Visit note: national postal operator, sorting-centre framework tender

The operator moves letter trays by hand between belts and roll cages. It wants a four-axis SCARA robot arm for this and will call off about 200 a year. Its drive cabinets come under another lot.

**Work.** Payload is 20 kg including gripper, reach 1200 mm and vertical stroke 400 mm. The arm must also pick within 350 mm of its own axis and sweep at least 250° round its pedestal. Empty return moves need 10 m/s at the tool. With 20 kg at full reach it must manage 8 m/s². The lift needs 0.8 m/s. Lids are pressed on with 500 N, and trays are turned with 20 N m. Trays must return to the same place within 0.1 mm, because the same grippers also load label printers.

**Site.** Existing pedestals have a 320 mm square top with four M12 threads on 196 × 220 mm and two 8 mm dowels 244 mm apart, on the centreline along the 196 mm side. Housings may overhang at the back. A conveyor deck leaves 1300 mm above the pedestal. With the lift up, the tool shaft must end at least 340 mm above the pedestal. The hall hoists allow 175 kg. Expect paper dust, 0 to 45 °C and two shifts a day.

**Connections.** Grippers clamp on a plain 25 mm shaft and need 35 mm of it. They use three 6 mm air lines and 24 V signals at 2 A, picked up on the arm. Supply is 220 V, with 3.1 kW of installed motor power.

**Safety and service.** The tender cites ISO 10218-1. A load must not sink when power fails, and staff must be able to free a trapped tray with the drives stopped. The operator's own fitters will replace worn parts on site with hand tools.

**Price.** Lowest compliant bid wins. We need a factory cost under 9,000 euros without the cabinet.

The designer's answer:

**What the tray asks of the joints**

The hard case is 20 kg at 1200 mm. I allow 8 kg for the parts that rise with it, 38 kg for the outer arm with its motors, and 43 kg for the inner arm. With their centres at about 1.2, 0.9 and 0.35 m, the weight tilts the shoulder by (28 × 1.2 + 38 × 0.9 + 43 × 0.35) × 9.81, about 810 N m. The inertia is 28 × 1.2² + 38 × 0.9² + 43 × 0.35², about 76 kg m², and I count 80 with the motor's rotor. At the tip, 8 m/s² means 6.7 rad/s², so the shoulder needs about 530 N m in bursts.

**Splitting 1200 mm**

The near limit of 350 mm decides the links. With the elbow folded to 150°, links of 700 and 500 mm still leave the tool 366 mm out. Two links of 600 mm bring it to 311 mm, so I take equal links. The shoulder gets ±140°, which leaves the back of the column for cables and stops.

**Where to put the lift**

Raising the whole arm on a column would keep the wrist simple, but it lifts 109 kg with the tray, or 1070 N standing still. A sliding shaft in the arm's nose lifts only 28 kg, or 275 N. I choose the shaft.

A combined screw and spline on one shaft saves a guide, but it is costly and couples lift to roll. I use a 30 mm hollow ball spline for the tool, with a 25 mm ball screw 110 mm behind it. An aluminium carriage joins them. Two 16 mm rods run down from the carriage through bushings in the arm to a tie plate, which steadies the shaft's lower end.

A motor directly on top of the screw is the obvious drive. The screw's top plate already reaches 1149 mm, and the motor with brake and encoder is 170 mm long. That makes 1319 mm, which hits the conveyor deck. The motor therefore stands beside the screw and drives it 1:1 by belt, and the cover ends at 1152 mm.

A 20 mm lead gives 1 m/s at 3000 rpm; a 10 mm lead would stop at 0.5. The 750 W motor gives 2.39 N m × 2π / 0.020 m, or about 670 N after losses, against the 500 N press. Its 3.2 N m brake holds about 1000 N at the screw. A button on the arm releases it while the 24 V supply is on. In a full power cut the button alone would be dead, so each arm needs a 24 V battery pack, which isn't in the model yet. It plugs into the signal socket in place of the gripper and feeds the button, and the brake closes again when the button is let go. A diode behind the socket, also still missing, must keep the pack's current out of the cabinet.

**Shoulder and elbow drives**

Ordinary planetary gearheads are cheaper, but 3 arcminutes of backlash is 1 mm at full reach. I buy two-stage cycloidal reducers whose own angular-contact bearings carry the tilting moment. The ratio is 57 at both joints. At 105 the motors' top speeds would give only 8.4 m/s at the tip; at 30 the shoulder's peak would fall to about 360 N m.

The shoulder's 1 kW motor gives 4.77 × 57, about 230 N m after losses, and 690 at peak. It turns at 3610 rpm for 380°/s. The 530 N m burst exceeds the reducer's 412 N m rating, so the supplier must confirm its start-stop allowance, and that its bearings take the tilt, 810 N m at rest and up to 1000 in motion. The elbow has a 750 W motor, for 115 N m rated and 345 peak, at 420°/s. The same burst loads it with (28 × 0.6 × 1.2 + 38 × 0.3 × 0.9) × 6.7, about 200 N m, which is also above its reducer's 167.

**Turning a shaft that also slides**

The roll motor cannot sit on the shaft's axis, because the shaft passes through. A 600 W motor, a 10:1 gearhead and a 28:40 belt turn the spline nut. That gives 1.91 × 14.3, about 25 N m after losses, against the 20 needed. The drive is limited to 29 N m.

The nut hangs from a steel hub in two 40 × 62 × 12 mm angular-contact bearings. At full stroke the tool is 0.53 m below the nut. Swinging 20 kg at 10 m/s² tilts the nut by 106 N m, and I make that the controller's limit, if the nut's maker agrees. At 8 m/s² the load's centre may then hang 130 mm below the shaft's end; a lower one must be swung more gently with the lift down and would miss the brief there, so the operator has to tell us its height.

**Iron near the column, aluminium far from it**

The base and inner arm are sand-cast iron. At 200 a year a pattern pays and a die does not. The inner arm is a closed box, 136 mm wide and 133 mm high with 9 mm walls. Aluminium would bend about half as much again in the same section, and iron costs less per arm. Its weight is affordable because its centre is close to the shoulder.

The outer arm rides further out, so it is sand-cast A356 aluminium. It is an open tray: all three motors go in from above and sheet covers close it. Its underside clears the inner arm by 11 mm.

Each of these castings needs draft, and the two iron ones need cores. The shaft housing's bore and the lift frame's seats and dowel holes are finished in one set-up, so that screw and shaft stay parallel.

The smaller brackets and the carriage are milled from bar. The hub and housing are turned, with ground bearing seats. Covers are laser-cut steel, bent or rolled and welded. Moulded covers would look smoother, but their tools do not fit the price.

**Eleven leads over two joints**

Leads through the joints would need hollow reducers at a higher price. One 42.5 mm conduit arches over both links instead, from a box behind the column to a sloping panel on the outer arm. It carries three power leads, three encoder leads, an earth, the user lines and three air tubes. It swivels in a sleeve at each end, with the leads clamped behind. The gripper's air and signal sockets sit on the same panel.

**Stops**

A steel dog under the inner arm meets a polyurethane buffer at 142°. At the elbow a brass post reaches the inner arm's flank at about 154°. Both are for slow overruns.

**Building it and changing a belt**

The shoulder motor and reducer are fixed to a round plate and lowered into the column. The inner arm follows. The outer arm is completed on a bench: shaft housing, lift motor and both belts first, then the lift frame onto two pins, then shaft, rods and tie plate. The bushings stay loose until they have found the rods. The finished arm is screwed on from below, then cables and covers follow.

The belts encircle the shaft and the screw, so a new one means lifting off the screw frame and that belt's motor. The shaft's head is a push fit in the carriage for this, and the pins return the frame to its place. It is hand-tool work, but slow. I accept it for the low height.

**Check against the brief**

- Reach 1200 mm, stroke 400 mm: met. Near limit: met, 311 mm, except low down straight behind the column, where the connectors stand. Sweep: met, 280°.
- Empty speed: met by calculation, 6.63 rad/s × 1.2 m + 7.33 rad/s × 0.6 m = 12.4 m/s. Lift: met empty, 1 m/s; to be tested with 20 kg.
- 20 kg at 8 m/s²: to be tested. The motors have the peak torque; the allowance of both reducers, the spline nut's tilt, the load's height and the motors' heating are open.
- Press force 500 N: met by the drive, 670 N. Roll 20 N m: met, 25 N m.
- Return within 0.1 mm: to be tested. Reducer play and the long shaft decide it. At full reach 0.1 mm is 0.3 arcminutes at the shoulder, to be set against the supplier's figure for play before release.
- Height: met by the covers as drawn, 1152 mm, but the brake must go on top of the screw and will raise them into the 148 mm left; how high the conduit rises with the elbow folded is to be tested. Shaft end with lift up: met, 380 mm. Foot: met in size, 276 × 262 mm, and by the four screw holes; one of the two round H7 dowel holes must become a slot, to allow for error in the pedestals' 244 mm.
- Mass: met as drawn, 155 kg of 175; new stops and brake must stay within the rest. Motor power: met, 1.0 + 0.75 + 0.75 + 0.6 = 3.1 kW at 220 V.
- Gripper shaft: met, 42 mm free below the tie plate. Air and signals: met, three 6 mm fittings and a 24 V, 2 A socket.
- Load held without power: missed. The brake holds about 1000 N against 275, but it acts through the lift belt, and a broken belt lets the load fall. The brake must move from the motor to the screw, with a sensor that closes it when the belt breaks; its room under the conveyor deck, its lead past the moving carriage and the sensor's place have to be worked out. Freeing a tray: to be tested with drives stopped, where the button frees the lift; missed in a full power cut until the battery pack and diode are added. The open brake lets up to 275 N sink, so a prop that can also raise the load has to be worked out.
- Worn parts on site: met for the belts, with the lift frame and the belt's motor removed; to be tested for the rest.
- Dust, temperature and two-shift life: to be tested. The angular-contact bearings are sealed, but rods and shaft are exposed below the arm. The life of reducers, screw and flexing leads has to be calculated.
- ISO 10218-1: missed by the stops, and the rest to be tested. The stops will not take a full-speed crash, and shoulder and elbow have no brakes, so the cabinet's safety functions must cover both. Dog, post and buffers must also be sized to catch the loaded arm at full speed, which at the shoulder means at least ½ × 80 × 6.63², or 1760 J. This may use up some of the 30° of sweep and the 39 mm of near limit to spare, and it must still be shown that such buffers fit in the 28 mm between column and arm.
- Factory cost: not costed, so 9,000 euros isn't shown; parts and labour must be priced before the bid. Sand castings, the iron inner arm, sheet covers and the outside conduit serve it.

The reducers' bolt circles must be checked against the supplier's drawings before the arms are drilled.

The model that follows still has its brake on the lift motor and the light stops, and lacks the belt sensor, the load's prop, the battery pack, its diode and the foot's slot. These changes have yet to be drawn, and the arm can't be released for building without them.

design.py (build123d, millimetres) builds the pieces and their assembly, and ends with product, the parts list, where each made piece names the folder of its shop programs. Its other words: bodies: what moves as one, the first standing still; joins: how the copies of a body hold; joints: a tree, each at 0 in the pose drawn; stops: copies that meet at the end of a range; couples: gears, screws, belts and cables; cables: drawn only; order: each copy with the way it comes from, and how far; show: about six seconds of the product at work; stands: false if it is held, hung or bolted down; mounted: what a wall, door or bench holds; yearly: how many are made in a year; spec: the ratings, loads, sizes and flows of such a product; drives: what moves each axis; tools: tool points with their payload; unit: two parts of one bought reducer or screw; tolerances: datums, sizes and fits that matter, by piece. Part 1 of 4:

FILE: design.py
"""Four-axis SCARA robot: 1200 mm reach, 400 mm stroke, 20 kg payload."""
import math
from functools import cache
from typing import NamedTuple

from build123d import *


# ---------------------------------------------------------------- shop standards
PITCH = {3: 0.5, 4: 0.7, 5: 0.8, 6: 1.0, 8: 1.25, 10: 1.5, 12: 1.75, 14: 2.0}
TAP_DRILL = {3: 2.5, 4: 3.3, 5: 4.2, 6: 5.0, 8: 6.8, 10: 8.5, 12: 10.2}
CLEARANCE = {3: 3.4, 4: 4.5, 5: 5.5, 6: 6.6, 8: 9.0, 10: 11.0, 12: 14.0, 14: 15.5}
HEAD = {3: 5.5, 4: 7.0, 5: 8.5, 6: 10.0, 8: 13.0, 10: 16.0, 12: 18.0, 14: 21.0}  # ISO 4762
SOCKET = {3: 2.5, 4: 3.0, 5: 4.0, 6: 5.0, 8: 6.0, 10: 8.0, 12: 10.0, 14: 12.0}
BUTTON_HEAD = {3: (5.7, 2), 4: (7.6, 2.5), 6: (10.5, 4)}  # ISO 7380: head and socket
COUNTERBORE = {4: 8.0, 5: 9.5, 6: 11.0, 8: 14.0, 10: 18.0, 12: 20.0, 14: 24.0}
SUNK_HEAD = 9.0  # ISO 10642 M4
KEYS = {14: (5, 2.0), 19: (6, 2.5), 22: (8, 3.0), 40: (6, 1.5)}  # DIN 6885, in fitted P9 keyways: width, and height over the shaft; the thin-walled 40 hub takes a low, narrow key
CLINCH_HOLE, STUD_HOLE = 5.4, 4
DRILL_POINT, REAM_STOCK = 140, 0.2
FIT, WIDE_FIT = 0.04, 0.2  # off the diameter of a pilot, and of one that only guides
GRIP, RELIEF, LIP_GRIP = 0.03, 0.5, 0.7  # a bearing's press fit in aluminium, a seat that must not bear, a seal's lip
SHAFT_GRIP, SEAL_GRIP, NIP = 0.012, 0.2, 0.2  # a ground k5 bearing seat, a lip seal's outside to DIN 3760, what a bearing stands proud for its cap
LEAD_IN = 0.5
DRAFT, POCKET_DRAFT = 1.0, 1.5  # on the walls of the castings
SHEET, BEND_R = 1.5, 1.5
SEAM, COVER_PLAY = 0.2, 0.6
CAP_T = 4
FOLD = SHEET + BEND_R

# ---------------------------------------------------------------- axes
INNER_LINK, OUTER_LINK, STROKE = 600, 600, 400
OVERTRAVEL = 3  # from each end of the stroke to its buffer
SHOULDER_RANGE, ELBOW_RANGE, ROLL_RANGE = 140, 150, 360
ARM_RATIO, GEARHEAD_RATIO, SCREW_LEAD = 57, 10, 20


class Servo(NamedTuple):
    frame: float
    flange: float
    length: float
    brake: float
    encoder: float
    pilot: float
    pilot_h: float
    circle: float
    bolt: int
    shaft: int
    shaft_l: float
    rotor: float
    side_plugs: bool = False


class Reducer(NamedTuple):
    case: float
    flange: float
    flange_at: float
    flange_t: float
    circle: float
    bolt: int
    sunk: float
    nose: float
    nose_h: float
    output_circle: float
    output_bolt: int
    bearing: tuple
    plate: float
    disc: float
    gear: float
    gear_bore: float
    gear_land: float
    crank_circle: float
    motor: Servo

    @property
    def length(self):
        return self.plate + 2 * self.disc + self.bearing[2] + 12


class Gearhead(NamedTuple):
    pilot: float
    pilot_h: float
    length: float
    flange: float
    flange_t: float
    circle: float
    nose: float
    output: float
    output_circle: float
    centring: float


# Bought drives
SHOULDER_MOTOR = Servo(130, 14, 135, 0, 30, 110, 6, 145, 8, 22, 55, 70)
ELBOW_MOTOR = Servo(80, 8, 107, 0, 28, 70, 3, 90, 6, 19, 35, 46)
LIFT_MOTOR = ELBOW_MOTOR._replace(brake=35)
ROLL_MOTOR = Servo(60, 7, 101, 0, 24, 50, 3, 70, 5, 14, 30, 36, True)
GEARHEAD = Gearhead(64, 7, 61, 86, 4, 79, 19.5, 40, 31.5, 20)  # output flange to ISO 9409-1-31.5-4-M5
SHOULDER_REDUCER = Reducer(160, 190, 27, 24, 174, 8, 8.5, 130, 11, 96, 14, (118, 146, 14), 33, 8.5, 36, 47, 24, 86, SHOULDER_MOTOR)
ELBOW_REDUCER = Reducer(124, 145, 30, 20, 135, 6, 0, 100, 7, 72, 10, (92, 114, 12), 28, 6.5, 30, 30, 31, 66, ELBOW_MOTOR)
CASE_BOLTS, OUTPUT_BOLTS, OUTPUT_THREAD, GEAR_END, GEAR_STEP, ECCENTRIC, SEAL_W = 16, 6, 23, 20, 1.2, 1.3, 7
GREASE_PLUG, SHOULDER_GREASE, ELBOW_GREASE = 6, (0, -73), (0, -58)
SHOULDER_SEAL, ELBOW_SEAL = 52, 47
FACE_RING, ADAPTER_RING = (44, 2), (56, 2)
CASE_RINGS = {SHOULDER_REDUCER: (155, 3), ELBOW_REDUCER: (120, 2)}
PLUGS = {"power": (20, 16, 7), "encoder": (16, 12, 6)}  # outside, thread, cable
PLUG_L, PLUG_THREAD_L, SOCKET_H = 24, 6, 8
HUB_BEARING, SHAFT_BEARING, SCREW_BEARING, TOP_BEARING = (40, 62, 12), (25, 47, 12), (17, 40, 12), (17, 35, 10)  # 7908; 7005, 6005; 7203; 6003

# ---------------------------------------------------------------- base, from the floor on the shoulder axis
FOOT_END, FOOT_CORNER, FOOT_HALF, FOOT_T, FOOT_HOLES = 138, 105, 131, 26, (196, 220)
PIN_D, PIN_DEPTH, FOOT_PINS = 8, 14, 244  # H7 holes for the floor's dowels, and for the gauges that find each joint's zero
COLUMN_R, COLUMN_H = 127, 349
COLUMN_WALL, COLUMN_BORE, COLUMN_RING = 20, 200, 33
PANEL_T, PANEL_ANGLE, PANEL_Z, PANEL_H, PANEL_GAP = 2, 42, 57, 243, 1.5
PANEL_SCREW_ANGLE, PANEL_SCREW_PITCH = 39, 115
WINDOW_W, WINDOW_H, REAR_WINDOW, REAR_WINDOW_Z = 136, 208, (70, 150), 205
BAND_R, BAND_H = 130, 36
PLATE_SPIGOT, PLATE_CIRCLE, PLATE_RECESS, ZERO_ANGLE = 31, 228, 15, 112.5
STOP_R, STOP_D, STOP_H = 117, 25, 25
STOP_SEAT, STOP_GRIP, STOP_BOSS = 20, 35, (46, 37)  # how deep dog and post sit in their arms, the metal under their screws' heads, and the boss inside
BLOCK_R, BLOCK_W, BLOCK_H, BLOCK_ANGLE, BLOCK_TONGUE, BLOCK_BOLT_Y, STOP_BUFFER = 114, 30, 30, 22, (50, 4), 12, (25, 20)
BOX_X, BOX_DEPTH, BOX_W, BOX_Z, BOX_H = 118, 104, 160, 34, 350
BOX_FLANGE, BOX_RELIEF, BOX_WINDOW, BOX_SCREW_Y, BOX_SCREW_PITCH = 24, 4.5, (140, 290), 64, 120
BOX_TOP_T, LID_T, LID_SCREWS = 4, 4, (60, 160)
HATCH_Z, HATCH_SIZE, HATCH_OPENING, HATCH_SCREWS, LID_EARTH_Z = 300, (140, 120), (112, 100), (126, 90), 225
HOOD_X, HOOD_HALF, HOOD_BACK, HOOD_H = 177, 38, 43, 50
HOOD_R, HOOD_WAY, HOOD_ROOF, HOOD_SCREWS = 27, 44, 14, ((14, 24), (34, 28))  # the narrow nose lets the arm pass until its buffer is solid
CONNECTOR_Y, CONNECTOR_Z, CONNECTOR_L = 38, 149, 73
CONNECTOR_SCREWS, CONNECTOR_CUTOUT, INSERT_L = (32, 83), (35, 60), 15  # heavy-duty housing, size 10B
BOARD_SIZE, BOARD_T, BOARD_HOLES, BOARD_Z, STANDOFF_H = (100, 60), 1.6, (90, 50), 316, 10
BATTERY_DEPTH, BATTERY_SCREWS, CELL_PITCH, AIR_Z = 28, 70, 16, 85
CONDUIT_D, SLEEVE_D, SLEEVE_L, CUFF_D, CUFF_L = 42.5, 43, 150, 48, 28
SLEEVE_BORE, SLEEVE_THREAD, SLEEVE_THREAD_L, CUFF_DEPTH, INSERT_GRIP = 30, 36, 12, 18, 0.9
RETAINER_D, RETAINER_FLATS, RETAINER_W, RETAINER_Z, RETAINER_BARB = 53, 39, 2, 139, 0.6
CLIP_BORE, CLIP_D, CLIP_W, CLIP_ARM, BOX_CLIP_DROP, PANEL_CLIP_DROP = 28, 33, 14, 32, 36, 16  # the clamps on the leads at both ends of the conduit

# ---------------------------------------------------------------- inner arm, from its underside on the shoulder axis
INNER_Z, INNER_H, CREASE, INNER_TAPER = 413, 133, 60, 7.5
SHOULDER_R, BEAM_HALF, ELBOW_R, INNER_BLEND, INNER_EDGE = 106, 68, 87, 15, 5
INNER_WALL, INNER_FLOOR, SHOULDER_PILOT, SPOT = 9, 28, 8, 1.5
SHOULDER_CAP_R, SHOULDER_CAP_SUNK = 96, 2
ELBOW_CAP_R, CAP_MARGIN, ELBOW_SEAT, ELBOW_DECK = 70, 8, 94, 74
ELBOW_STEPS = ((148, 116), (128, 100))  # diameter and floor of the rooms round the reducer
EYEBOLTS, EYEBOLT_THREAD = ((-125, 45), (-230, 45)), 12  # astride the centre of mass when the elbow is folded to +y and strapped to the column
ELBOW_ZERO, ROOF_BOSS = (-435, 48), (32, 24)

# ---------------------------------------------------------------- outer arm, from its underside on the elbow axis
OUTER_Z, OUTER_H, OUTER_HALF, OUTER_BLEND = 557, 109, 70, 100
BARREL = ((0, 77), (32, 84.5), (65, 87), (87, 85.5), (OUTER_H, 81))  # height, radius
PARTING = BARREL[2][0]
OUTER_WALL, OUTER_FLOOR, NOSE_FLOOR, LIP_H, RIB_T, RIB_H = 9, 12, 17, 16, 8, 40
ELBOW_HUB_R, ELBOW_HUB_H, ELBOW_PAD, ELBOW_BORE = 75, 33, 36, 60
HOLLOW_R, HOLLOW_DEPTH = 24, 5  # in the floor, under the ends of ball screw and lift motor
ADAPTER_D, ADAPTER_T, ADAPTER_PILOT, ADAPTER_CIRCLE = 106, 22, 8, 88
POST_X, POST_D, POST_H = -184, 25, 37
QUILL_X, ROD_OFFSET, ROD_Y, ROD_D = -OUTER_LINK, 63, 40, 16
BUSH = (28, 37, 48, 6, 38)  # LMF16UU: body, length, flange, its thickness, bolt circle
BUSH_BOSS_R, BUSH_BOSS_H, BOSS_W, BOSS_Y, DECK_Z, LIFT_PAD_Z = 26, 28, 18, 44, 74, 40
HOUSING_TOP_D, HOUSING_D, HOUSING_CONE, HOUSING_H = 106, 97, 14, 24
HOUSING_SPIGOT, HOUSING_SEAT, HOUSING_CIRCLE, HOUSING_RECESS, HUB_BEARING_Z = 72, 100, 83, 70, (-5, 21)
SPLINE_NUT_D, SPLINE_NUT_END = 46, -83
NUT_FLANGE_D, NUT_FLANGE_T, NUT_CIRCLE, NUT_PILOT, HUB_Z, HUB_TOP, HUB_BORE = 68, 8, 57, (40, 3), -15, 84, 31
SHAFT_D, TOOL_D, TOOL_Z, CROSS_HOLE = 30, 25, -177, (6, -90, 205)
SHAFT_BORE, GROOVE_R, GROOVE_CIRCLE = 14, 2.25, 30.6
TIE_Z, TIE_T, TIE_R, TIE_HALF, TIE_CORNER, TIE_BACK = -135, 20, 30, 52, 48, 80
TIE_LIP, TIE_SEAT, CIRCLIP = 3, 4, (49.5, 1.75)  # DIN 472, 47

# The lift and roll drives under the covers
SCREW_OFFSET, SCREW_D, PULLEY_SEAT = 110, 25, 14
BALL_NUT = (40, 41, 62, 12, 51, 48, 4)  # 2520: body, its length, flange, its thickness, bolt circle, flats, wiper
CARRIAGE_Z, CARRIAGE_T, CARRIAGE_R, CARRIAGE_HALF, CARRIAGE_TAIL, CARRIAGE_SEAT = 517, 36, 32, 54, 32, 10
DECK_SIZE, DECK_LIP, DECK_SCREWS, BEARING_CAP_D, BEARING_CAP_CIRCLE = (62, 114), 3, 40, 61, 50
DOWEL_D, DOWEL_L, DOWEL_Y, DIAMOND_LAND, DRIVER_WAY = 5, 16, 52.5, 1.2, 12
BUFFER, BUFFER_SEAT = (27, 39, 6), 2
PILLAR_D, PILLAR_PIN, PILLAR_Y, PILLAR_SEAT, TOP_PLATE_T, TOP_PLATE_W, TOP_PLATE_FRONT = 20, 16, 46, 2, 16, 132, 30
BELT_PITCH, BELT_BACK, CORD_DEPTH, TOOTH_DEPTH, TOOTH_ROOT, FLANK = 5, 1.5, 0.61, 1.1, 2.7, 25  # AT5
ROLL_TEETH, ROLL_DRIVE_TEETH, ROLL_BELT, ROLL_BELT_W, ROLL_PULLEY_Z = 40, 28, 545, 32, 38
LIFT_TEETH, LIFT_BELT, LIFT_BELT_W, LIFT_PULLEY_Z = 28, 610, 16, 15
ROLL_FLANGE_D, LIFT_FLANGE_D, BELT_PLAY, HUB_KEY_L, PULLEY_SPIGOT = 68, 48, 2, 28, 3
MOTOR_PLATE_T, TENSION = 10, 5
ROLL_PLATE, ROLL_PLATE_SCREWS, LIFT_PLATE, LIFT_PLATE_SCREWS = (86, 110), 52, (122, 108), 100
SCREW_NECK = 15.8  # under the 15.9 core of the M17x1 locknut, which passes over it
LOCKNUTS = {12: (22, 4, 1), 17: (28, 5, 1), 25: (38, 7, 1.5), 40: (58, 9, 1.5)}  # DIN 981: outside, width, pitch

# Covers
COVER_TOP, COVER_BACK, SHELF_Z, COVER_END, SLOPE_RUN, SLOPE = 595, -447, 299, -303, 69, 45
LIP_SCREWS, LIP_SCREW_Z, SHELF_SCREWS, END_SCREW_Z, EDGE = (-435, -313), 117, (-427, -383), 217, 10
TOP_SCREW_Y, TOP_SCREW_Z, AIR_Y, AIR_PITCH = 59, 585, -52, 20
PANEL_FLANGE, PANEL_NOTCH, BACKING_SIZE, BACKING_T, STUD_POINT, GROMMET_L = 18, (108, 221), (88, 130), 3, (30, -28), 80
ELBOW_COVER_HALF, ELBOW_COVER_R, ELBOW_COVER_H, ROLL_LAND = 63, 77, 120, 2
COVER_FOOT_X, COVER_FOOT_L = -290, 18
SPACERS = ((POST_X + 10, 50), (POST_X + 10, -50), (63, 0))

# ---------------------------------------------------------------- sizes that follow
PANEL_MID, BOX_MID, BOX_BACK = PANEL_Z + PANEL_H / 2, BOX_Z + BOX_H / 2, BOX_X + BOX_DEPTH
SHOULDER_OUTPUT, ELBOW_OUTPUT = INNER_Z + SHOULDER_PILOT, INNER_Z + ELBOW_SEAT
PLATE_FLOOR = SHOULDER_OUTPUT - SHOULDER_REDUCER.length - 2 - COLUMN_H
ELBOW_RECESS = ELBOW_OUTPUT + ELBOW_REDUCER.length + 1 - OUTER_Z
ROD_X, SCREW_X = QUILL_X + ROD_OFFSET, QUILL_X + SCREW_OFFSET
MODULE = BELT_PITCH / math.pi
ROLL_SPAN = (ROLL_BELT - BELT_PITCH * (ROLL_TEETH + ROLL_DRIVE_TEETH) / 2) / 2
ROLL_MOTOR_X = QUILL_X + round(ROLL_SPAN - (MODULE * (ROLL_TEETH - ROLL_DRIVE_TEETH)) ** 2 / 8 / ROLL_SPAN, 1)
LIFT_MOTOR_X = SCREW_X + (LIFT_BELT - BELT_PITCH * LIFT_TEETH) / 2
ROLL_PULLEY_W, LIFT_PULLEY_W = ROLL_BELT_W + BELT_PLAY, LIFT_BELT_W + BELT_PLAY
HOUSING_TOP = HUB_BEARING_Z[1] + HUB_BEARING[2]
ROLL_PAD_Z = ROLL_PULLEY_Z + ROLL_PULLEY_W + GEARHEAD.nose - MOTOR_PLATE_T
HUB_NUT_Z = ROLL_PULLEY_Z + ROLL_PULLEY_W + SHEET
DECK_T = DECK_LIP + 2 * SCREW_BEARING[2] - NIP
DECK_TOP, BEARING_CAP_Z, CARRIAGE_TOP = DECK_Z + DECK_T, DECK_Z + DECK_T + NIP, CARRIAGE_Z + CARRIAGE_T
TOP_PLATE_Z = CARRIAGE_TOP + BALL_NUT[3] + BALL_NUT[6] + OVERTRAVEL + BUFFER[2] - BUFFER_SEAT
TOP_BEARING_Z = TOP_PLATE_Z + TOP_PLATE_T - TOP_BEARING[2] - 1
TOP_PLATE_BACK = COVER_BACK - SHEET - SCREW_X
PILLAR_L = TOP_PLATE_Z - DECK_TOP + 2 * PILLAR_SEAT
ROD_Z = TIE_Z + TIE_T - TIE_SEAT
ROD_L = CARRIAGE_Z + CARRIAGE_SEAT - ROD_Z
TIE_BEARING = TIE_T - TIE_LIP - SHAFT_BEARING[2]
TIE_FLOOR, TIE_GROOVE = TIE_T - TIE_LIP + RELIEF, TIE_BEARING - RELIEF
LIP_HALF, LEDGE_W = OUTER_HALF - SHEET - SEAM, OUTER_HALF - ELBOW_COVER_HALF
SHELF_END, SLOPE_FOOT = COVER_END - SLOPE_RUN, SHELF_Z - SLOPE_RUN * math.tan(math.radians(SLOPE))
PANEL_FOOT, PANEL_TOP = OUTER_H + LIP_H + 1, COVER_TOP - SHEET - COVER_PLAY
ON_SLOPE = Pos(COVER_END - SLOPE_RUN / 2, 0, (SHELF_Z + SLOPE_FOOT) / 2) * Rot(0, SLOPE, 0)

FLIP = Rot(180, 0, 0)
STANDING = (Align.CENTER, Align.CENTER, Align.MIN)
HANGING = (Align.CENTER, Align.CENTER, Align.MAX)


# ================================================================ patterns and holes
def polar(r, angle):
    return r * math.cos(math.radians(angle)), r * math.sin(math.radians(angle))


def ring(circle, count, start=0.0, x=0.0, y=0.0):
    return [(x + u, y + v) for u, v in (polar(circle / 2, start + 360 * k / count) for k in range(count))]


def corners(length, width, x=0.0, y=0.0):
    return [(x + i * length / 2, y + j * width / 2) for i, j in ((1, 1), (-1, 1), (-1, -1), (1, -1))]


def pair(x, y):
    return [(x, y), (x, -y)]


def on_top(points, z):
    """Places on a face that looks up."""
    return [Pos(x, y, z) for x, y in points]


def below(points, z):
    """Places on a face that looks down."""
    return [Pos(x, y, z) * FLIP for x, y in points]


def behind(points, x):
    """Places (y, z) on a face that looks along +x."""
    return [Pos(x, y, z) * Rot(0, 90, 0) for y, z in points]


def flanks(points, half):
    """Places (x, z) on both side faces."""
    return [Pos(x, side * half, z) * Rot(-90 * side, 0, 0) for side in (-1, 1) for x, z in points]


class Holes(NamedTuple):
    """Equal holes; each place lies on the face, with its z pointing out of the metal."""
    places: list
    d: float
    depth: float
    tap: int = 0
    thread: float = 0
    sink: float = 0
    sink_depth: float = 0
    blind: bool = False
    ream: float = 0


def tapped(places, m, thread, through=False):
    return Holes(places, TAP_DRILL[m], thread + (0 if through else 3 * PITCH[m]), m, thread, blind=not through)


def reamed(places, d, length, through=False):
    return Holes(places, d - REAM_STOCK, length + (0 if through else 2), thread=length, blind=not through, ream=d)


def clear(places, m, depth, counterbore=0.0):
    return Holes(places, CLEARANCE[m], depth, sink=COUNTERBORE[m] if counterbore else 0, sink_depth=counterbore)


def countersunk(places):
    return Holes(places, CLEARANCE[4], CAP_T, sink=SUNK_HEAD)


def section(*points):
    """Half of a turned section, (radius, height)."""
    with BuildSketch(Plane.XZ) as half:
        with BuildLine():
            Polyline(*points, close=True)
        make_face()
    return half.sketch


def turn(*points, mode=Mode.ADD):
    revolve(section(*points), Axis.Z, mode=mode)


def disc(d, z0, z1, at=((0, 0),), mode=Mode.ADD):
    with Locations(*on_top(at, min(z0, z1))):
        Cylinder(d / 2, abs(z1 - z0), align=STANDING, mode=mode)


def bore(d, z0, z1, at=((0, 0),), lead=0.0):
    """A bore from its mouth at z0 to its floor at z1."""
    disc(d, z0, z1, at, Mode.SUBTRACT)
    if lead:
        with Locations(*(on_top if z0 > z1 else below)(at, z0)):
            Cone(d / 2, d / 2 + lead, lead, align=HANGING, mode=Mode.SUBTRACT)


def block(x0, x1, y0, y1, z0, z1, mode=Mode.ADD):
    with Locations(((x0 + x1) / 2, (y0 + y1) / 2, (z0 + z1) / 2)):
        Box(abs(x1 - x0), abs(y1 - y0), abs(z1 - z0), mode=mode)


def drill(*groups):
    for h in groups:
        with Locations(*h.places):
            if h.thread < h.depth:
                Cylinder(h.d / 2, h.depth, align=HANGING, mode=Mode.SUBTRACT)
            if h.tap or h.ream:
                with Locations((0, 0, 0.5)):
                    Cylinder((h.tap or h.ream) / 2, h.thread + 0.5, align=HANGING, mode=Mode.SUBTRACT)
            if h.blind:
                with Locations((0, 0, -h.depth)):
                    Cone(0, h.d / 2, h.d / 2 / math.tan(math.radians(DRILL_POINT / 2)), align=HANGING, mode=Mode.SUBTRACT)
            if h.sink_depth:
                Cylinder(h.sink / 2, h.sink_depth, align=HANGING, mode=Mode.SUBTRACT)
            elif h.sink:
                Cone(h.d / 2, h.sink / 2, (h.sink - h.d) / 2, align=HANGING, mode=Mode.SUBTRACT)


def keyway(d, z0, z1):
    width, height = KEYS[d]
    block(0, d / 2 + height + RELIEF, -width / 2, width / 2, z0, z1, Mode.SUBTRACT)


def key(d, z0, z1):
    width, height = KEYS[d]
    block(d / 2 - 2, d / 2 + height, -width / 2, width / 2, z0, z1)


def rounded(points, radii):
    """A polygon with a radius at each corner."""
    with BuildSketch() as plan:
        with BuildLine():
            Polyline(*points, close=True)
        make_face()
        for point, r in zip(points, radii):
            if r:
                fillet(plan.vertices().sort_by_distance((*point, 0))[0], r)
    return plan.sketch


def bent_strip(points, inward):
    """The section of a sheet whose outer face runs through the points; inward: 1 if the metal lies to their left."""
    ways = [(Vector(b) - Vector(a)).normalized() for a, b in zip(points, points[1:])]
    sides = [Vector(-w.Y, w.X) * inward for w in ways]
    mitres = [sides[0], *((a + b) / (1 + a.dot(b)) for a, b in zip(sides, sides[1:])), sides[-1]]
    inner = [tuple(Vector(p) + m * SHEET)[:2] for p, m in zip(points, mitres)]
    outside = [0, *(FOLD if a.cross(b).Z * inward > 0 else BEND_R for a, b in zip(ways, ways[1:])), 0]
    return rounded([*points, *inner[::-1]], [*outside, *(r and FOLD + BEND_R - r for r in outside[::-1])])


def keyhole(half, radius, blend):
    """The plan of the outer arm: a round nose, straight sides, and blends into a boss round the elbow."""
    centre = Vector(-math.sqrt((radius + blend) ** 2 - (half + blend) ** 2), half + blend)
    meet = centre * (radius / (radius + blend))
    with BuildSketch() as plan:
        with BuildLine():
            ThreePointArc((QUILL_X, -half), (QUILL_X - half, 0), (QUILL_X, half))
            for side in (1, -1):
                Line((QUILL_X, side * half), (centre.X, side * half))
                TangentArc((centre.X, side * half), (meet.X, side * meet.Y), tangent=(1, 0))
            ThreePointArc((meet.X, meet.Y), (radius, 0), (meet.X, -meet.Y))
        make_face()
    return plan.sketch


def boss(x, y, width, z0, z1, reach=0.0):
    """A drafted boss that stands on z0; reach draws it out sideways, into the wall."""
    grow = 2 * (z1 - z0) * math.tan(math.radians(POCKET_DRAFT))
    with BuildSketch(Plane.XY.offset(z0)) as foot:
        with Locations((x, y + math.copysign(reach / 2, y))):
            RectangleRounded(width + grow, width + grow + reach, 6) if reach else Circle((width + grow) / 2)
    extrude(foot.sketch, z1 - z0, taper=POCKET_DRAFT)


def window(x0, x1, width, height, z, radius, mode=Mode.ADD):
    with BuildSketch(Plane.YZ.offset(x0)) as opening:
        with Locations((0, z)):
            RectangleRounded(width, height, radius)
    extrude(opening.sketch, x1 - x0, mode=mode)


def motor_bolts(servo):
    return ring(servo.circle, 4, 45)


def case_bolts(reducer):
    return ring(reducer.circle, CASE_BOLTS, 180 / CASE_BOLTS)


def output_bolts(reducer):
    return ring(reducer.output_circle, OUTPUT_BOLTS, 180 / OUTPUT_BOLTS)


# ================================================================ base
PLATE_BOLTS = [polar(PLATE_CIRCLE / 2, 45 * k) for k in range(1, 8)]  # none at the back, so the plate fits one way only
BOX_SCREWS = [(side * BOX_SCREW_Y, BOX_MID + k * BOX_SCREW_PITCH) for side in (-1, 1) for k in (-1, 0, 1)]
PANEL_SCREWS = [(side * PANEL_SCREW_ANGLE, k * PANEL_SCREW_PITCH) for side in (-1, 1) for k in (-1, 0, 1)]
EARTH_POINT = (40, 105)
BLOCK_BOLTS, BLOCK_SEAT = pair(BLOCK_R, BLOCK_BOLT_Y), BAND_H - BLOCK_TONGUE[1]


def round_column(r, z):
    return [Rot(0, 0, 180 + angle) * Pos(r, 0, z + height) * Rot(0, 90, 0) for angle, height in PANEL_SCREWS]


BASE_HOLES = {
    "floor": clear(below(corners(*FOOT_HOLES), 0), 12, FOOT_T),
    "dowels": reamed(below(ring(FOOT_PINS, 2), 0), PIN_D, PIN_DEPTH),
    "plate": tapped(on_top(PLATE_BOLTS, COLUMN_H), 10, 18),
    "board": tapped(behind(corners(*BOARD_HOLES, 0, BOARD_Z), BOX_X), 3, 8),
    "box": tapped(behind(BOX_SCREWS, BOX_X), 5, 12),
    "earth": tapped(behind([EARTH_POINT], BOX_X), 4, 9),
    "panel": tapped(round_column(COLUMN_R - PANEL_T, PANEL_MID), 4, 8),
}
PAD_STOCK = 4


@cache
def base_body():
    """Foot, column and the pad for the rear box, as they leave the mould, which parts at y = 0."""
    lean = math.tan(math.radians(DRAFT))
    with BuildPart() as body:
        with BuildSketch(Plane.YZ):
            edge = FOOT_T - FOOT_HALF * lean
            Polygon((-FOOT_HALF, 0), (FOOT_HALF, 0), (FOOT_HALF, edge), (0, FOOT_T), (-FOOT_HALF, edge), align=None)
        extrude(amount=FOOT_END + 1, both=True)
        with BuildSketch():
            radius = (FOOT_HALF ** 2 + (FOOT_END - FOOT_CORNER) ** 2) / (2 * (FOOT_END - FOOT_CORNER))
            for side, mode in ((1, Mode.ADD), (-1, Mode.INTERSECT)):
                with Locations((side * (radius - FOOT_END), 0)):
                    Circle(radius, mode=mode)
        extrude(amount=FOOT_T + 1, mode=Mode.INTERSECT)
        with BuildPart() as column:
            with BuildSketch(Plane.XZ):
                with BuildLine():
                    Polyline((COLUMN_R, FOOT_T + 2), (COLUMN_R, COLUMN_H), (0, COLUMN_H), (0, FOOT_T - 3), (COLUMN_R + 3.5, FOOT_T - 3))
                    TangentArc((COLUMN_R, FOOT_T + 2), (COLUMN_R + 3.5, FOOT_T - 3), tangent=(0, -1))
                make_face()
            revolve(axis=Axis.Z)
            block(BOX_X, FOOT_END, -BOX_W / 2, BOX_W / 2, 0, COLUMN_H, Mode.SUBTRACT)
        with BuildSketch(Plane.XY.offset(FOOT_T - 4)):
            face = BOX_X + PAD_STOCK
            Polygon((0, -BOX_W / 2), (face - BOX_W / 2 * lean, -BOX_W / 2), (face, 0), (face - BOX_W / 2 * lean, BOX_W / 2), (0, BOX_W / 2), align=None)
        extrude(amount=COLUMN_H - FOOT_T + 4)
    return body.part


@cache
def base_room(stock=0.0, beyond=5.0):
    """The inside of the column, with the service window, the panel's recess and the cable window."""
    inside, top = COLUMN_R - COLUMN_WALL, COLUMN_BORE / 2 - stock
    with BuildPart() as room:
        half = COLUMN_R * math.sin(math.radians(PANEL_ANGLE)) + PANEL_GAP
        window(-COLUMN_R - beyond, -inside / 2, 2 * half, PANEL_H + 2 * PANEL_GAP, PANEL_MID, 2)
        bore(2 * (COLUMN_R - PANEL_T), 0, COLUMN_H)
        window(-COLUMN_R - 1, 0, WINDOW_W, WINDOW_H, PANEL_MID, 15)
        window(0, COLUMN_R + beyond, *REAR_WINDOW, REAR_WINDOW_Z, 15)
        turn((0, -beyond), (inside, -beyond), (inside, COLUMN_H - COLUMN_RING - 14), (top, COLUMN_H - COLUMN_RING + 2 * stock),
             (top, COLUMN_H + beyond), (0, COLUMN_H + beyond))
    return room.part


def make_base():
    with BuildPart() as base:
        add(base_body())
        add(base_room(), mode=Mode.SUBTRACT)
        block(BOX_X, FOOT_END, -BOX_W / 2 - 1, BOX_W / 2 + 1, BOX_Z - 1, COLUMN_H, Mode.SUBTRACT)
        bore(COLUMN_BORE, COLUMN_H, COLUMN_H - 5, lead=LEAD_IN)
        drill(*BASE_HOLES.values())
    return base.part


PLATE_HOLES = {
    "column": clear(on_top(PLATE_BOLTS, BAND_H), 10, BAND_H, 15),
    "reducer": tapped(on_top(case_bolts(SHOULDER_REDUCER), BAND_H - PLATE_RECESS), 8, 17),
    "stop block": tapped(on_top(BLOCK_BOLTS, BLOCK_SEAT), 12, 21),
    "zero gauge": reamed(on_top([polar(STOP_R, ZERO_ANGLE)], BAND_H), PIN_D, PIN_DEPTH),  # the dog is brought against a pin in it
    "motor": tapped(below(motor_bolts(SHOULDER_MOTOR), -PLATE_SPIGOT), 8, 18),
    "grease": tapped(below([SHOULDER_GREASE], -PLATE_SPIGOT), GREASE_PLUG, PLATE_SPIGOT + PLATE_FLOOR, True),
}


def plate_outside():
    r, c = (COLUMN_BORE - WIDE_FIT) / 2, 1
    return [(r - c, -PLATE_SPIGOT), (r, c - PLATE_SPIGOT), (r, 0), (BAND_R - c, 0), (BAND_R, c), (BAND_R, BAND_H - c), (BAND_R - c, BAND_H)]


def plate_inside():
    rim, case, seal, c = SHOULDER_REDUCER.flange / 2 + 0.5, SHOULDER_REDUCER.case / 2, SHOULDER_SEAL / 2, LEAD_IN
    seat, way, pilot, floor = BAND_H - PLATE_RECESS, SHOULDER_REDUCER.gear / 2 + 3, SHOULDER_MOTOR.pilot / 2, SHOULDER_MOTOR.pilot_h + 1 - PLATE_SPIGOT
    return [(rim + c, BAND_H), (rim, BAND_H - c), (rim, seat), (case + 1, seat), (case, seat - 2), (case, PLATE_FLOOR), (seal + c, PLATE_FLOOR), (seal, PLATE_FLOOR - c),
            (seal, PLATE_FLOOR - SEAL_W), (way, PLATE_FLOOR - SEAL_W), (way, floor), (pilot, floor), (pilot, c - PLATE_SPIGOT), (pilot + c, -PLATE_SPIGOT)]


def make_shoulder_plate():
    """The band on top of the column: it carries reducer and motor, and is lowered into the base with them."""
    with BuildPart() as plate:
        turn(*plate_outside(), *plate_inside())
        block(0, BAND_R, -BLOCK_TONGUE[0] / 2, BLOCK_TONGUE[0] / 2, BLOCK_SEAT, BAND_H, Mode.SUBTRACT)
        drill(*PLATE_HOLES.values())
    return plate.part


BLOCK_STEP = BLOCK_TONGUE[1] + RELIEF
BLOCK_HOLES = {
    "plate": clear(on_top(BLOCK_BOLTS, BLOCK_H), 12, BLOCK_H, 13),
    "buffers": tapped([Rot(0, 0, side * BLOCK_ANGLE) * Pos(BLOCK_R, 0, (BLOCK_STEP + BLOCK_H) / 2) * Rot(-90 * side, 0, 0) for side in (-1, 1)], 8, 14),
}


def stop_block_plan():
    radii = (BLOCK_R - BLOCK_W / 2, BLOCK_R + BLOCK_W / 2)
    with BuildSketch() as plan:
        with BuildLine():
            for r in radii:
                ThreePointArc(polar(r, -BLOCK_ANGLE), (r, 0), polar(r, BLOCK_ANGLE))
            for side in (-1, 1):
                Line(*(polar(r, side * BLOCK_ANGLE) for r in radii))
        make_face()
    return plan.sketch


def make_shoulder_stop_block():
    """Its tongue takes the blow into the shoulder plate. The dog meets the buffer on either end at 142 degrees, and has squeezed it solid at 148."""
    with BuildPart() as body:
        extrude(stop_block_plan(), BLOCK_H, dir=(0, 0, 1))
        for side in (-1, 1):
            block(0, BAND_R, side * (BLOCK_TONGUE[0] - WIDE_FIT) / 2, side * BAND_R, 0, BLOCK_STEP, Mode.SUBTRACT)
        drill(*BLOCK_HOLES.values())
    return body.part


SERVICE_PANEL_HOLES = clear(round_column(COLUMN_R + 1, 0), 4, PANEL_T + 2)


def make_service_panel():
    with BuildPart() as panel:
        with BuildSketch(Plane.XZ.rotated((0, 0, 180 - PANEL_ANGLE))):
            with Locations((COLUMN_R - PANEL_T / 2, 0)):
                Rectangle(PANEL_T, PANEL_H)
        revolve(axis=Axis.Z, revolution_arc=2 * PANEL_ANGLE)
        drill(SERVICE_PANEL_HOLES)
    return panel.part


# The rear box and its lid have their origin in the middle of the back face.
BOX_ARC_X, BOX_ARC_R = -BOX_BACK, BAND_R + 1
LID_POINTS = [(k * LID_SCREWS[0], side * LID_SCREWS[1]) for k in (-1, 0, 1) for side in (-1, 1)]
HOOD_POINTS = [p for x, y in HOOD_SCREWS for p in pair(x, y)]
BATTERY_POINTS = [(-BATTERY_DEPTH, HATCH_Z - BOX_MID + side * BATTERY_SCREWS / 2) for side in (-1, 1)]
BATTERY_HOLES = clear(flanks(BATTERY_POINTS, BOX_W / 2)[2:], 4, SHEET)


def make_rear_box():
    y, z = BOX_W / 2, BOX_H / 2
    with BuildPart() as box:
        side = [(-BOX_DEPTH, y - BOX_FLANGE), (-BOX_DEPTH, y), (0, y)]
        foot = Pos(0, 0, BOX_RELIEF - z)
        extrude(foot * bent_strip([*side, *((u, -v) for u, v in side[::-1])], -1), BOX_H - BOX_RELIEF - BOX_TOP_T, dir=(0, 0, 1))
        for way in (1, -1):
            extrude(foot * bent_strip([(u, way * v) for u, v in (*side[:2], (-BOX_RELIEF, y))], -way), BOX_RELIEF - SHEET - SEAM, dir=(0, 0, -1))
        extrude(Plane.XZ * bent_strip([(0, BOX_RELIEF - z), (0, -z), (-BOX_RELIEF, -z)], -1), y - BOX_RELIEF, dir=(0, 1, 0), both=True)
        block(-BOX_DEPTH, -BOX_RELIEF, -y, y, SHEET - z, -z)
        window(-SHEET, 0, *BOX_WINDOW, 0, 8, Mode.SUBTRACT)
        drill(clear(behind([(u, v - BOX_MID) for u, v in BOX_SCREWS], SHEET - BOX_DEPTH), 6, SHEET), Holes(behind(LID_POINTS, 0), CLINCH_HOLE, SHEET), BATTERY_HOLES)
    return box.part


BOX_TOP_HOLES = tapped(on_top([(HOOD_X - BOX_BACK + u, v) for u, v in HOOD_POINTS], BOX_TOP_T), 5, BOX_TOP_T, True)


def box_top_plan():
    with BuildSketch() as plan:
        with Locations((-BOX_DEPTH / 2, 0)):
            RectangleRounded(BOX_DEPTH, BOX_W, FOLD)
        for x, r in ((BOX_ARC_X, BOX_ARC_R), (HOOD_X - BOX_BACK, HOOD_WAY / 2)):
            with Locations((x, 0)):
                Circle(r, mode=Mode.SUBTRACT)
    return plan.sketch


def make_rear_box_top():
    """Welded onto the box; thick enough for a hand's push on the conduit."""
    with BuildPart() as top:
        extrude(box_top_plan(), BOX_TOP_T)
        drill(BOX_TOP_HOLES)
    return top.part


def tab_plan(drop):
    """A tab for a clamp on the leads, about its screw; the edge at y = drop is welded on."""
    with BuildSketch() as plan:
        with Locations((0, -CLIP_W / 2)):
            Rectangle(CLIP_W, drop + CLIP_W / 2, align=(Align.CENTER, Align.MIN))
    return plan.sketch


def tab_hole(thickness):
    return tapped([Pos(0, 0, thickness)], 5, thickness, True)


def clamp_tab(drop, thickness):
    with BuildPart() as tab:
        extrude(tab_plan(drop), thickness)
        drill(tab_hole(thickness))
    return tab.part


def make_box_clamp_tab():
    return clamp_tab(BOX_CLIP_DROP, BOX_TOP_T)


CONNECTORS = [(side * CONNECTOR_Y, CONNECTOR_Z - BOX_MID) for side in (-1, 1)]
AIR_INLETS = [(k * 1.5 * AIR_PITCH, AIR_Z - BOX_MID) for k in (-1, 0, 1)]
HATCH_POINT, LID_STUD = (0, HATCH_Z - BOX_MID), (0, LID_EARTH_Z - BOX_MID)
AIR_THREAD, LID_SIZE = 10, (BOX_W - 2 * BEND_R, BOX_H - 2 * BEND_R)
LID_HOLES = {
    "connectors": tapped(behind([p for at in CONNECTORS for p in corners(*CONNECTOR_SCREWS, *at)], LID_T), 4, LID_T, True),
    "hatch": tapped(behind(corners(*HATCH_SCREWS, *HATCH_POINT), LID_T), 4, LID_T, True),
}


def lid_plan():
    with BuildSketch() as plan:
        RectangleRounded(*LID_SIZE, 4)
        with Locations(*CONNECTORS):
            RectangleRounded(*CONNECTOR_CUTOUT, 3, mode=Mode.SUBTRACT)
        with Locations(HATCH_POINT):
            RectangleRounded(*HATCH_OPENING, 8, mode=Mode.SUBTRACT)
        for points, d in ((LID_POINTS, CLEARANCE[5]), (AIR_INLETS, AIR_THREAD + 0.5), ([LID_STUD], STUD_HOLE)):
            with Locations(*points):
                Circle(d / 2, mode=Mode.SUBTRACT)
    return plan.sketch


def make_rear_lid():
    with BuildPart() as lid:
        extrude(Plane.YZ * lid_plan(), LID_T)
        drill(*LID_HOLES.values())
    return lid.part


def make_battery_hatch():
    """Opens onto the battery and the encoder board, and carries no lead."""
    with BuildPart() as hatch:
        extrude(oblong(HATCH_SIZE), SHEET)
        drill(clear(on_top(corners(*HATCH_SCREWS), SHEET), 4, SHEET))
    return hatch.part


HOOD_HOLES = clear(on_top(HOOD_POINTS, HOOD_H), 5, HOOD_H, 6)


def oblong(size, radius=4):
    with BuildSketch() as plan:
        RectangleRounded(*size, radius)
    return plan.sketch


def hood_plan():
    return nosed_plan(HOOD_R, [(HOOD_BACK, HOOD_HALF)], [3])


def make_conduit_box():
    with BuildPart() as hood:
        extrude(hood_plan(), HOOD_H, dir=(0, 0, 1))
        bore(HOOD_WAY, 0, HOOD_H - HOOD_ROOF)
        bore(SLEEVE_THREAD, HOOD_H, 0)
        drill(HOOD_HOLES)
    return hood.part


def sleeve_outside():
    t, r, cuff = SLEEVE_THREAD / 2, SLEEVE_D / 2, CUFF_D / 2
    return [(t - 1, -SLEEVE_THREAD_L), (t, 1 - SLEEVE_THREAD_L), (t, -3), (t - 1.1, -3), (t - 1.1, 0), (r, 0), (r, SLEEVE_L - CUFF_L), (cuff, SLEEVE_L - CUFF_L + 8),
            (cuff, SLEEVE_L - 6), (cuff - 1.2, SLEEVE_L)]


def sleeve_inside():
    r, cuff = SLEEVE_BORE / 2, CONDUIT_D / 2 + 0.1
    return [(cuff, SLEEVE_L), (cuff, SLEEVE_L - CUFF_DEPTH), (r, SLEEVE_L - CUFF_DEPTH), (r, -SLEEVE_THREAD_L)]


def make_conduit_sleeve():
    with BuildPart() as sleeve:
        turn(*sleeve_outside(), *sleeve_inside())
        for side in (-1, 1):
            block(side * RETAINER_FLATS / 2, side * CUFF_D, -CUFF_D, CUFF_D, RETAINER_Z, RETAINER_Z + RETAINER_W, Mode.SUBTRACT)
    return sleeve.part


def make_encoder_board():
    with BuildPart() as board:
        with BuildSketch():
            Rectangle(*BOARD_SIZE)
            with Locations(*corners(*BOARD_HOLES)):
                Circle(1.6, mode=Mode.SUBTRACT)
        extrude(amount=BOARD_T)
    return board.part


# ================================================================ inner arm
ELBOW = ((-INNER_LINK, 0),)
SHOULDER_CAP_SCREWS = ring(2 * (SHOULDER_CAP_R - CAP_MARGIN), 6)
ELBOW_CAP_SCREWS = ring(2 * (ELBOW_CAP_R - CAP_MARGIN), 4, 45)
SHOULDER_CAP_Z = INNER_H - SHOULDER_CAP_SUNK


def at_elbow(points):
    return [(x - INNER_LINK, y) for x, y in points]


INNER_HOLES = {
    "shoulder": clear(on_top(output_bolts(SHOULDER_REDUCER), INNER_FLOOR), SHOULDER_REDUCER.output_bolt, INNER_FLOOR - SHOULDER_PILOT, SPOT),
    "shoulder cap": tapped(on_top(SHOULDER_CAP_SCREWS, SHOULDER_CAP_Z), 4, 8),
    "elbow": clear(below(at_elbow(output_bolts(ELBOW_REDUCER)), ELBOW_DECK), ELBOW_REDUCER.output_bolt, ELBOW_SEAT - ELBOW_DECK, SPOT),
    "elbow cap": tapped(below(at_elbow(ELBOW_CAP_SCREWS), CAP_T), 4, 8),
    "shoulder grease": tapped([Pos(0, 0, INNER_FLOOR)], GREASE_PLUG, INNER_FLOOR - SHOULDER_PILOT, True),
    "elbow grease": tapped(below(ELBOW, ELBOW_DECK), GREASE_PLUG, ELBOW_SEAT - ELBOW_DECK, True),
    "dog": tapped(below([(-STOP_R, 0)], STOP_SEAT), 10, STOP_BOSS[1] - STOP_SEAT, True),
    "eyebolts": tapped(on_top(EYEBOLTS, INNER_H), EYEBOLT_THREAD, ROOF_BOSS[1], True),
    "zero gauge": reamed(on_top([ELBOW_ZERO], INNER_H), PIN_D, PIN_DEPTH),  # the elbow's post is brought against a disc pinned in it
}


@cache
def inner_body():
    with BuildPart() as body:
        with BuildSketch(Plane.XY.offset(CREASE)) as plan:
            Circle(SHOULDER_R)
            with Locations(*ELBOW):
                Circle(ELBOW_R)
            with Locations((-INNER_LINK / 2, 0)):
                Rectangle(INNER_LINK, 2 * BEAM_HALF)
            fillet([v for v in plan.vertices() if abs(abs(v.Y) - BEAM_HALF) < 0.01], INNER_BLEND)
        face = plan.sketch.face()
        extrude(face, INNER_H - CREASE, taper=DRAFT)
        extrude(-face, CREASE, taper=INNER_TAPER)
        ends = body.faces().filter_by(Axis.Z).sort_by(Axis.Z)
        fillet(ends[0].edges() + ends[-1].edges(), INNER_EDGE)
    return body.part


@cache
def inner_room(beyond=5.0):
    """The cored hollow: a chamber over the shoulder, the beam, and a chamber under the elbow."""
    half, wall = BEAM_HALF - INNER_WALL, INNER_WALL
    low = half - (CREASE - wall) * math.tan(math.radians(INNER_TAPER))
    top_mouth, low_mouth = SHOULDER_CAP_R - 2 * CAP_MARGIN, ELBOW_CAP_R - 2 * CAP_MARGIN
    with BuildPart() as room:
        way = rounded([(-low, wall), (low, wall), (half, CREASE), (half - 1, INNER_H - wall), (1 - half, INNER_H - wall), (-half, CREASE)], [8, 8, 0, 8, 8, 0])
        extrude(Plane.YZ.offset(20 - INNER_LINK) * way, INNER_LINK - 50, dir=(1, 0, 0))
        block(-STOP_R - 16, 0, -BEAM_HALF, BEAM_HALF, 0, INNER_FLOOR + 2, Mode.SUBTRACT)
        bore(STOP_BOSS[0], 0, STOP_BOSS[1], at=[(-STOP_R, 0)])
        bore(ROOF_BOSS[0], INNER_H, INNER_H - ROOF_BOSS[1], at=[*EYEBOLTS, ELBOW_ZERO])
        bore(2 * ELBOW_R - 2, ELBOW_DECK - 2, INNER_H, at=ELBOW)
        bore(2 * ELBOW_R - 10, 0, wall + 13, at=ELBOW)
        bore(2 * SHOULDER_R - 10, INNER_H - 19, INNER_H)
        r = SHOULDER_R - wall - 1
        chamber = [(0, INNER_FLOOR), (r - 3, INNER_FLOOR), (r, CREASE), (r, INNER_H - 24), (top_mouth, INNER_H - 16), (top_mouth, INNER_H + beyond), (0, INNER_H + beyond)]
        revolve(Plane.XZ * rounded(chamber, [0, 8, 0, 6, 3, 0, 0]), Axis.Z)
        r = ELBOW_R - wall - 1
        chamber = [(0, -beyond), (low_mouth, -beyond), (low_mouth, wall + 10), (r - 5, wall + 10), (r, ELBOW_DECK), (0, ELBOW_DECK)]
        revolve(Pos(-INNER_LINK, 0) * (Plane.XZ * rounded(chamber, [0, 0, 3, 6, 8, 0])), Axis((-INNER_LINK, 0, 0), (0, 0, 1)))
    return room.part


def make_inner_arm():
    with BuildPart() as arm:
        add(inner_body())
        add(inner_room(), mode=Mode.SUBTRACT)
        bore(SHOULDER_REDUCER.nose, 0, SHOULDER_PILOT, lead=LEAD_IN)
        bore(2 * SHOULDER_CAP_R + 1, INNER_H, SHOULDER_CAP_Z)
        bore(STOP_D, 0, STOP_SEAT, at=[(-STOP_R, 0)], lead=LEAD_IN)
        for d, floor in ELBOW_STEPS:
            bore(d, INNER_H, floor, at=ELBOW)
        bore(ELBOW_REDUCER.nose, ELBOW_STEPS[-1][1], ELBOW_SEAT, at=ELBOW, lead=LEAD_IN)
        bore(2 * ELBOW_CAP_R + 1, 0, CAP_T, at=ELBOW)
        drill(*INNER_HOLES.values())
    return arm.part


SHOULDER_CAP_HOLES = countersunk(on_top(SHOULDER_CAP_SCREWS, CAP_T))
ELBOW_CAP_HOLES = countersunk(on_top(ELBOW_CAP_SCREWS, CAP_T))


def arm_cap(radius, holes):
    with BuildPart() as cap:
        disc(2 * radius, 0, CAP_T)
        drill(holes)
    return cap.part


def make_shoulder_cap():
    return arm_cap(SHOULDER_CAP_R, SHOULDER_CAP_HOLES)


def make_elbow_cap():
    return arm_cap(ELBOW_CAP_R, ELBOW_CAP_HOLES)


def stop_outside(d, height):
    r = (d - FIT) / 2
    return [(r - LEAD_IN, -STOP_SEAT), (r, LEAD_IN - STOP_SEAT), (r, height - 1), (r - 1, height)]


def stop(d, height):
    with BuildPart() as post:
        turn((0, -STOP_SEAT), *stop_outside(d, height), (0, height))
        drill(clear([Pos(0, 0, height)], 10, height + STOP_SEAT, height + STOP_SEAT - STOP_GRIP))
    return post.part


def make_stop_dog():
    return stop(STOP_D, STOP_H)


def make_stop_post():
    return stop(POST_D, POST_H)


# ================================================================ outer arm
QUILL, RODS = ((QUILL_X, 0),), pair(ROD_X, ROD_Y)
HOUSING_SCREWS, HOUSING_CAP_SCREWS = ring(HOUSING_CIRCLE, 6), ring(HOUSING_CIRCLE, 6, 30)
BUSH_SCREWS = [p for x, y in RODS for p in ring(BUSH[4], 4, 0, x, y)]
PADS = {name: (corners(length, 2 * BOSS_Y, x), z) for name, length, x, z in (
    ("lift base", DECK_SCREWS, SCREW_X, DECK_Z), ("roll motor", ROLL_PLATE_SCREWS, ROLL_MOTOR_X, ROLL_PAD_Z), ("lift motor", LIFT_PLATE_SCREWS, LIFT_MOTOR_X, LIFT_PAD_Z))}
DOWELS = corners(DECK_SCREWS, 2 * DOWEL_Y)[::2]
COVER_FEET = pair(COVER_FOOT_X, ELBOW_COVER_HALF + LEDGE_W / 2)
EARTH_BOSSES = [(POST_X + 50, 0), (POST_X + 85, 0)]

OUTER_HOLES = {
    "reducer": tapped(below(case_bolts(ELBOW_REDUCER), 0), 6, 12),
    "housing": tapped(below([(QUILL_X + x, y) for x, y in HOUSING_SCREWS], 0), 5, 12),
    "bushings": tapped(below(BUSH_SCREWS, BUSH[3]), 4, 12),
    "post": tapped(below([(POST_X, 0)], STOP_SEAT), 10, STOP_BOSS[1] - STOP_SEAT, True),
    "grease": tapped(below([ELBOW_GREASE], ELBOW_RECESS), GREASE_PLUG, ELBOW_HUB_H - ELBOW_RECESS, True),
    "adapter": tapped(on_top(ring(ADAPTER_CIRCLE, 4, 22.5), ELBOW_PAD), 6, 12),
    **{name: tapped(on_top(*pad), 6, 15) for name, pad in PADS.items()},
    "dowels": reamed(on_top([(SCREW_X + x, y) for x, y in DOWELS], DECK_Z), DOWEL_D, DOWEL_L / 2 + RELIEF),
    "cover feet": tapped(on_top(COVER_FEET, OUTER_H), 3, 8),
    "earth": tapped(on_top(EARTH_BOSSES, LIFT_PAD_Z), 4, 9),
    "spacers": tapped(on_top(SPACERS, OUTER_H), 4, 9),
    "cover": tapped(flanks([(x, LIP_SCREW_Z) for x in LIP_SCREWS], LIP_HALF), 4, OUTER_WALL, True),
}


@cache
def outer_body():
    lean = math.tan(math.radians(DRAFT))
    with BuildPart() as body:
        for levels in (BARREL[:3], BARREL[2:]):
            loft([Pos(0, 0, z) * keyhole(OUTER_HALF + lean * (OUTER_H - PARTING - abs(z - PARTING)), r, OUTER_BLEND) for z, r in levels])
    return body.part


def lip_plan(half=LIP_HALF, end=COVER_END):
    with BuildSketch() as plan:
        with BuildLine():
            Polyline((QUILL_X, half), (end, half), (end, -half), (QUILL_X, -half))
            ThreePointArc((QUILL_X, -half), (QUILL_X - half, 0), (QUILL_X, half))
        make_face()
    return plan.sketch


@cache
def outer_room(stock=0.0):
    """The open tray, less its bosses and ribs; stock stands on the faces that are milled."""
    top, foot = OUTER_H + LIP_H + 1, OUTER_FLOOR - 1
    with BuildPart() as fittings:
        boss(QUILL_X, 0, 2 * (OUTER_HALF - OUTER_WALL), foot, NOSE_FLOOR + 3)
        for x, y in RODS:
            boss(x, y, 2 * BUSH_BOSS_R, foot, BUSH_BOSS_H)
        boss(0, 0, 2 * ELBOW_HUB_R, foot, ELBOW_HUB_H)
        boss(0, 0, ADAPTER_D, foot, ELBOW_PAD + stock)
        for points, height in PADS.values():
            for x, y in points:
                boss(x, y, BOSS_W, foot, height + stock, reach=12)
        for x, y in SPACERS[:2]:
            boss(x, y, 14, foot, OUTER_H + stock, reach=8)
        boss(SPACERS[2][0] + 2, 0, 16, ELBOW_HUB_H - 1, OUTER_H + stock)
        boss(POST_X, 0, STOP_BOSS[0], foot, STOP_BOSS[1])
        for x, y in EARTH_BOSSES:
            boss(x, y, 14, foot, LIFT_PAD_Z + stock)
        for length, width, x, height in ((RIB_T, 2 * (OUTER_HALF - 5), SPACERS[0][0], RIB_H), (-POST_X - 40, RIB_T, POST_X / 2 - 20, BUSH_BOSS_H - 2)):
            with BuildSketch(Plane.XY.offset(foot)):
                with Locations((x, 0)):
                    Rectangle(length + 1.5, width + 1.5)
            extrude(amount=height - foot, taper=POCKET_DRAFT)
    with BuildPart() as room:
        mouth = (Pos(0, 0, top) * keyhole(OUTER_HALF - OUTER_WALL, BARREL[-1][1] - OUTER_WALL, OUTER_BLEND)).face()
        extrude(mouth if mouth.normal_at().Z < 0 else -mouth, top - OUTER_FLOOR, taper=POCKET_DRAFT)
        fillet(room.faces().sort_by(Axis.Z)[0].edges(), 4)
        with Locations((SCREW_X, 0, OUTER_FLOOR), (LIFT_MOTOR_X, 0, OUTER_FLOOR)):
            Cone(HOLLOW_R - HOLLOW_DEPTH, HOLLOW_R, HOLLOW_DEPTH, align=HANGING)
        add(fittings.part, mode=Mode.SUBTRACT)
    return room.part


def make_outer_arm():
    with BuildPart() as arm:
        add(outer_body())
        extrude(Pos(0, 0, OUTER_H) * lip_plan(), LIP_H, dir=(0, 0, 1))
        add(outer_room(), mode=Mode.SUBTRACT)
        bore(ELBOW_REDUCER.case, 0, ELBOW_RECESS, lead=1)
        bore(ELBOW_BORE, ELBOW_PAD, 0, lead=LEAD_IN)
        bore(HOUSING_SPIGOT, 0, BUSH_BOSS_H, at=QUILL, lead=LEAD_IN)
        bore(BUSH[2] + 1, 0, BUSH[3], at=RODS)
        bore(BUSH[0] + WIDE_FIT, BUSH[3], BUSH_BOSS_H, at=RODS, lead=LEAD_IN)  # the bushings find their place on the rods before they are screwed tight
        bore(POST_D, 0, STOP_SEAT, at=[(POST_X, 0)], lead=LEAD_IN)
        drill(*OUTER_HOLES.values())
    return arm.part


ADAPTER_HOLES = {
    "arm": clear(on_top(ring(ADAPTER_CIRCLE, 4, 22.5), ADAPTER_T), 6, ADAPTER_T, 7),
    "motor": tapped(on_top(motor_bolts(ELBOW_MOTOR), ADAPTER_T), 6, 14),
}


def adapter_outside():
    r, big, c = (ELBOW_BORE - FIT) / 2, ADAPTER_D / 2, LEAD_IN
    return [(r - c, -ADAPTER_PILOT), (r, c - ADAPTER_PILOT), (r, 0), (big - c, 0), (big, c), (big, ADAPTER_T - c), (big - c, ADAPTER_T)]


def adapter_inside():
    pilot, way, seal, c = ELBOW_MOTOR.pilot / 2, ELBOW_REDUCER.gear / 2 + 3, ELBOW_SEAL / 2, LEAD_IN
    floor = ADAPTER_T - ELBOW_MOTOR.pilot_h - 1
    return [(pilot + c, ADAPTER_T), (pilot, ADAPTER_T - c), (pilot, floor), (way, floor), (way, SEAL_W - ADAPTER_PILOT), (seal, SEAL_W - ADAPTER_PILOT),
            (seal, c - ADAPTER_PILOT), (seal + c, -ADAPTER_PILOT)]


def ring_groove(d, cord, z):
    """The floor's radius and the two walls of an O-ring's groove, in a pilot for a bore of d."""
    return d / 2 - 0.8 * cord, z - 0.7 * cord, z + 0.7 * cord


ADAPTER_GROOVE = ring_groove(ELBOW_BORE, ADAPTER_RING[1], -ADAPTER_PILOT / 2)


def make_elbow_adapter():
    floor, low, high = ADAPTER_GROOVE
    with BuildPart() as adapter:
        turn(*adapter_outside(), *adapter_inside())
        turn((floor, low), (ELBOW_BORE / 2, low), (ELBOW_BORE / 2, high), (floor, high), mode=Mode.SUBTRACT)
        drill(*ADAPTER_HOLES.values())
    return adapter.part


# ================================================================ roll axis
HOUSING_SINK = 14
HOUSING_HOLES = {
    "arm": clear(below(HOUSING_SCREWS, -HOUSING_H), 5, HOUSING_H, HOUSING_SINK),
    "cap": tapped(below(HOUSING_CAP_SCREWS, -HOUSING_H), 4, 8),
}


def housing_outside():
    """The rim stands back from the seat and clears the bushings' flanges, so the housing bears on the arm alone."""
    r, rim, seat, spigot, c = HOUSING_D / 2, HOUSING_TOP_D / 2, HOUSING_SEAT / 2, (HOUSING_SPIGOT - FIT) / 2, LEAD_IN
    return [(r - c, -HOUSING_H), (r, c - HOUSING_H), (r, -HOUSING_CONE), (rim, -1), (rim, -RELIEF), (seat, -RELIEF), (seat, 0), (spigot, 0),
            (spigot, HOUSING_TOP - 1), (spigot - 1, HOUSING_TOP)]


def housing_inside():
    seat, (low, high), c = (HUB_BEARING[1] - SHAFT_GRIP) / 2, HUB_BEARING_Z, LEAD_IN
    return [(seat + c, HOUSING_TOP), (seat, HOUSING_TOP - c), (seat, high), (seat - 2.5, high), (seat - 2.5, low + HUB_BEARING[2]), (seat, low + HUB_BEARING[2]),
            (seat, low - 1 + c), (seat + c, low - 1), (HOUSING_RECESS / 2, low - 1), (HOUSING_RECESS / 2, -HOUSING_H)]
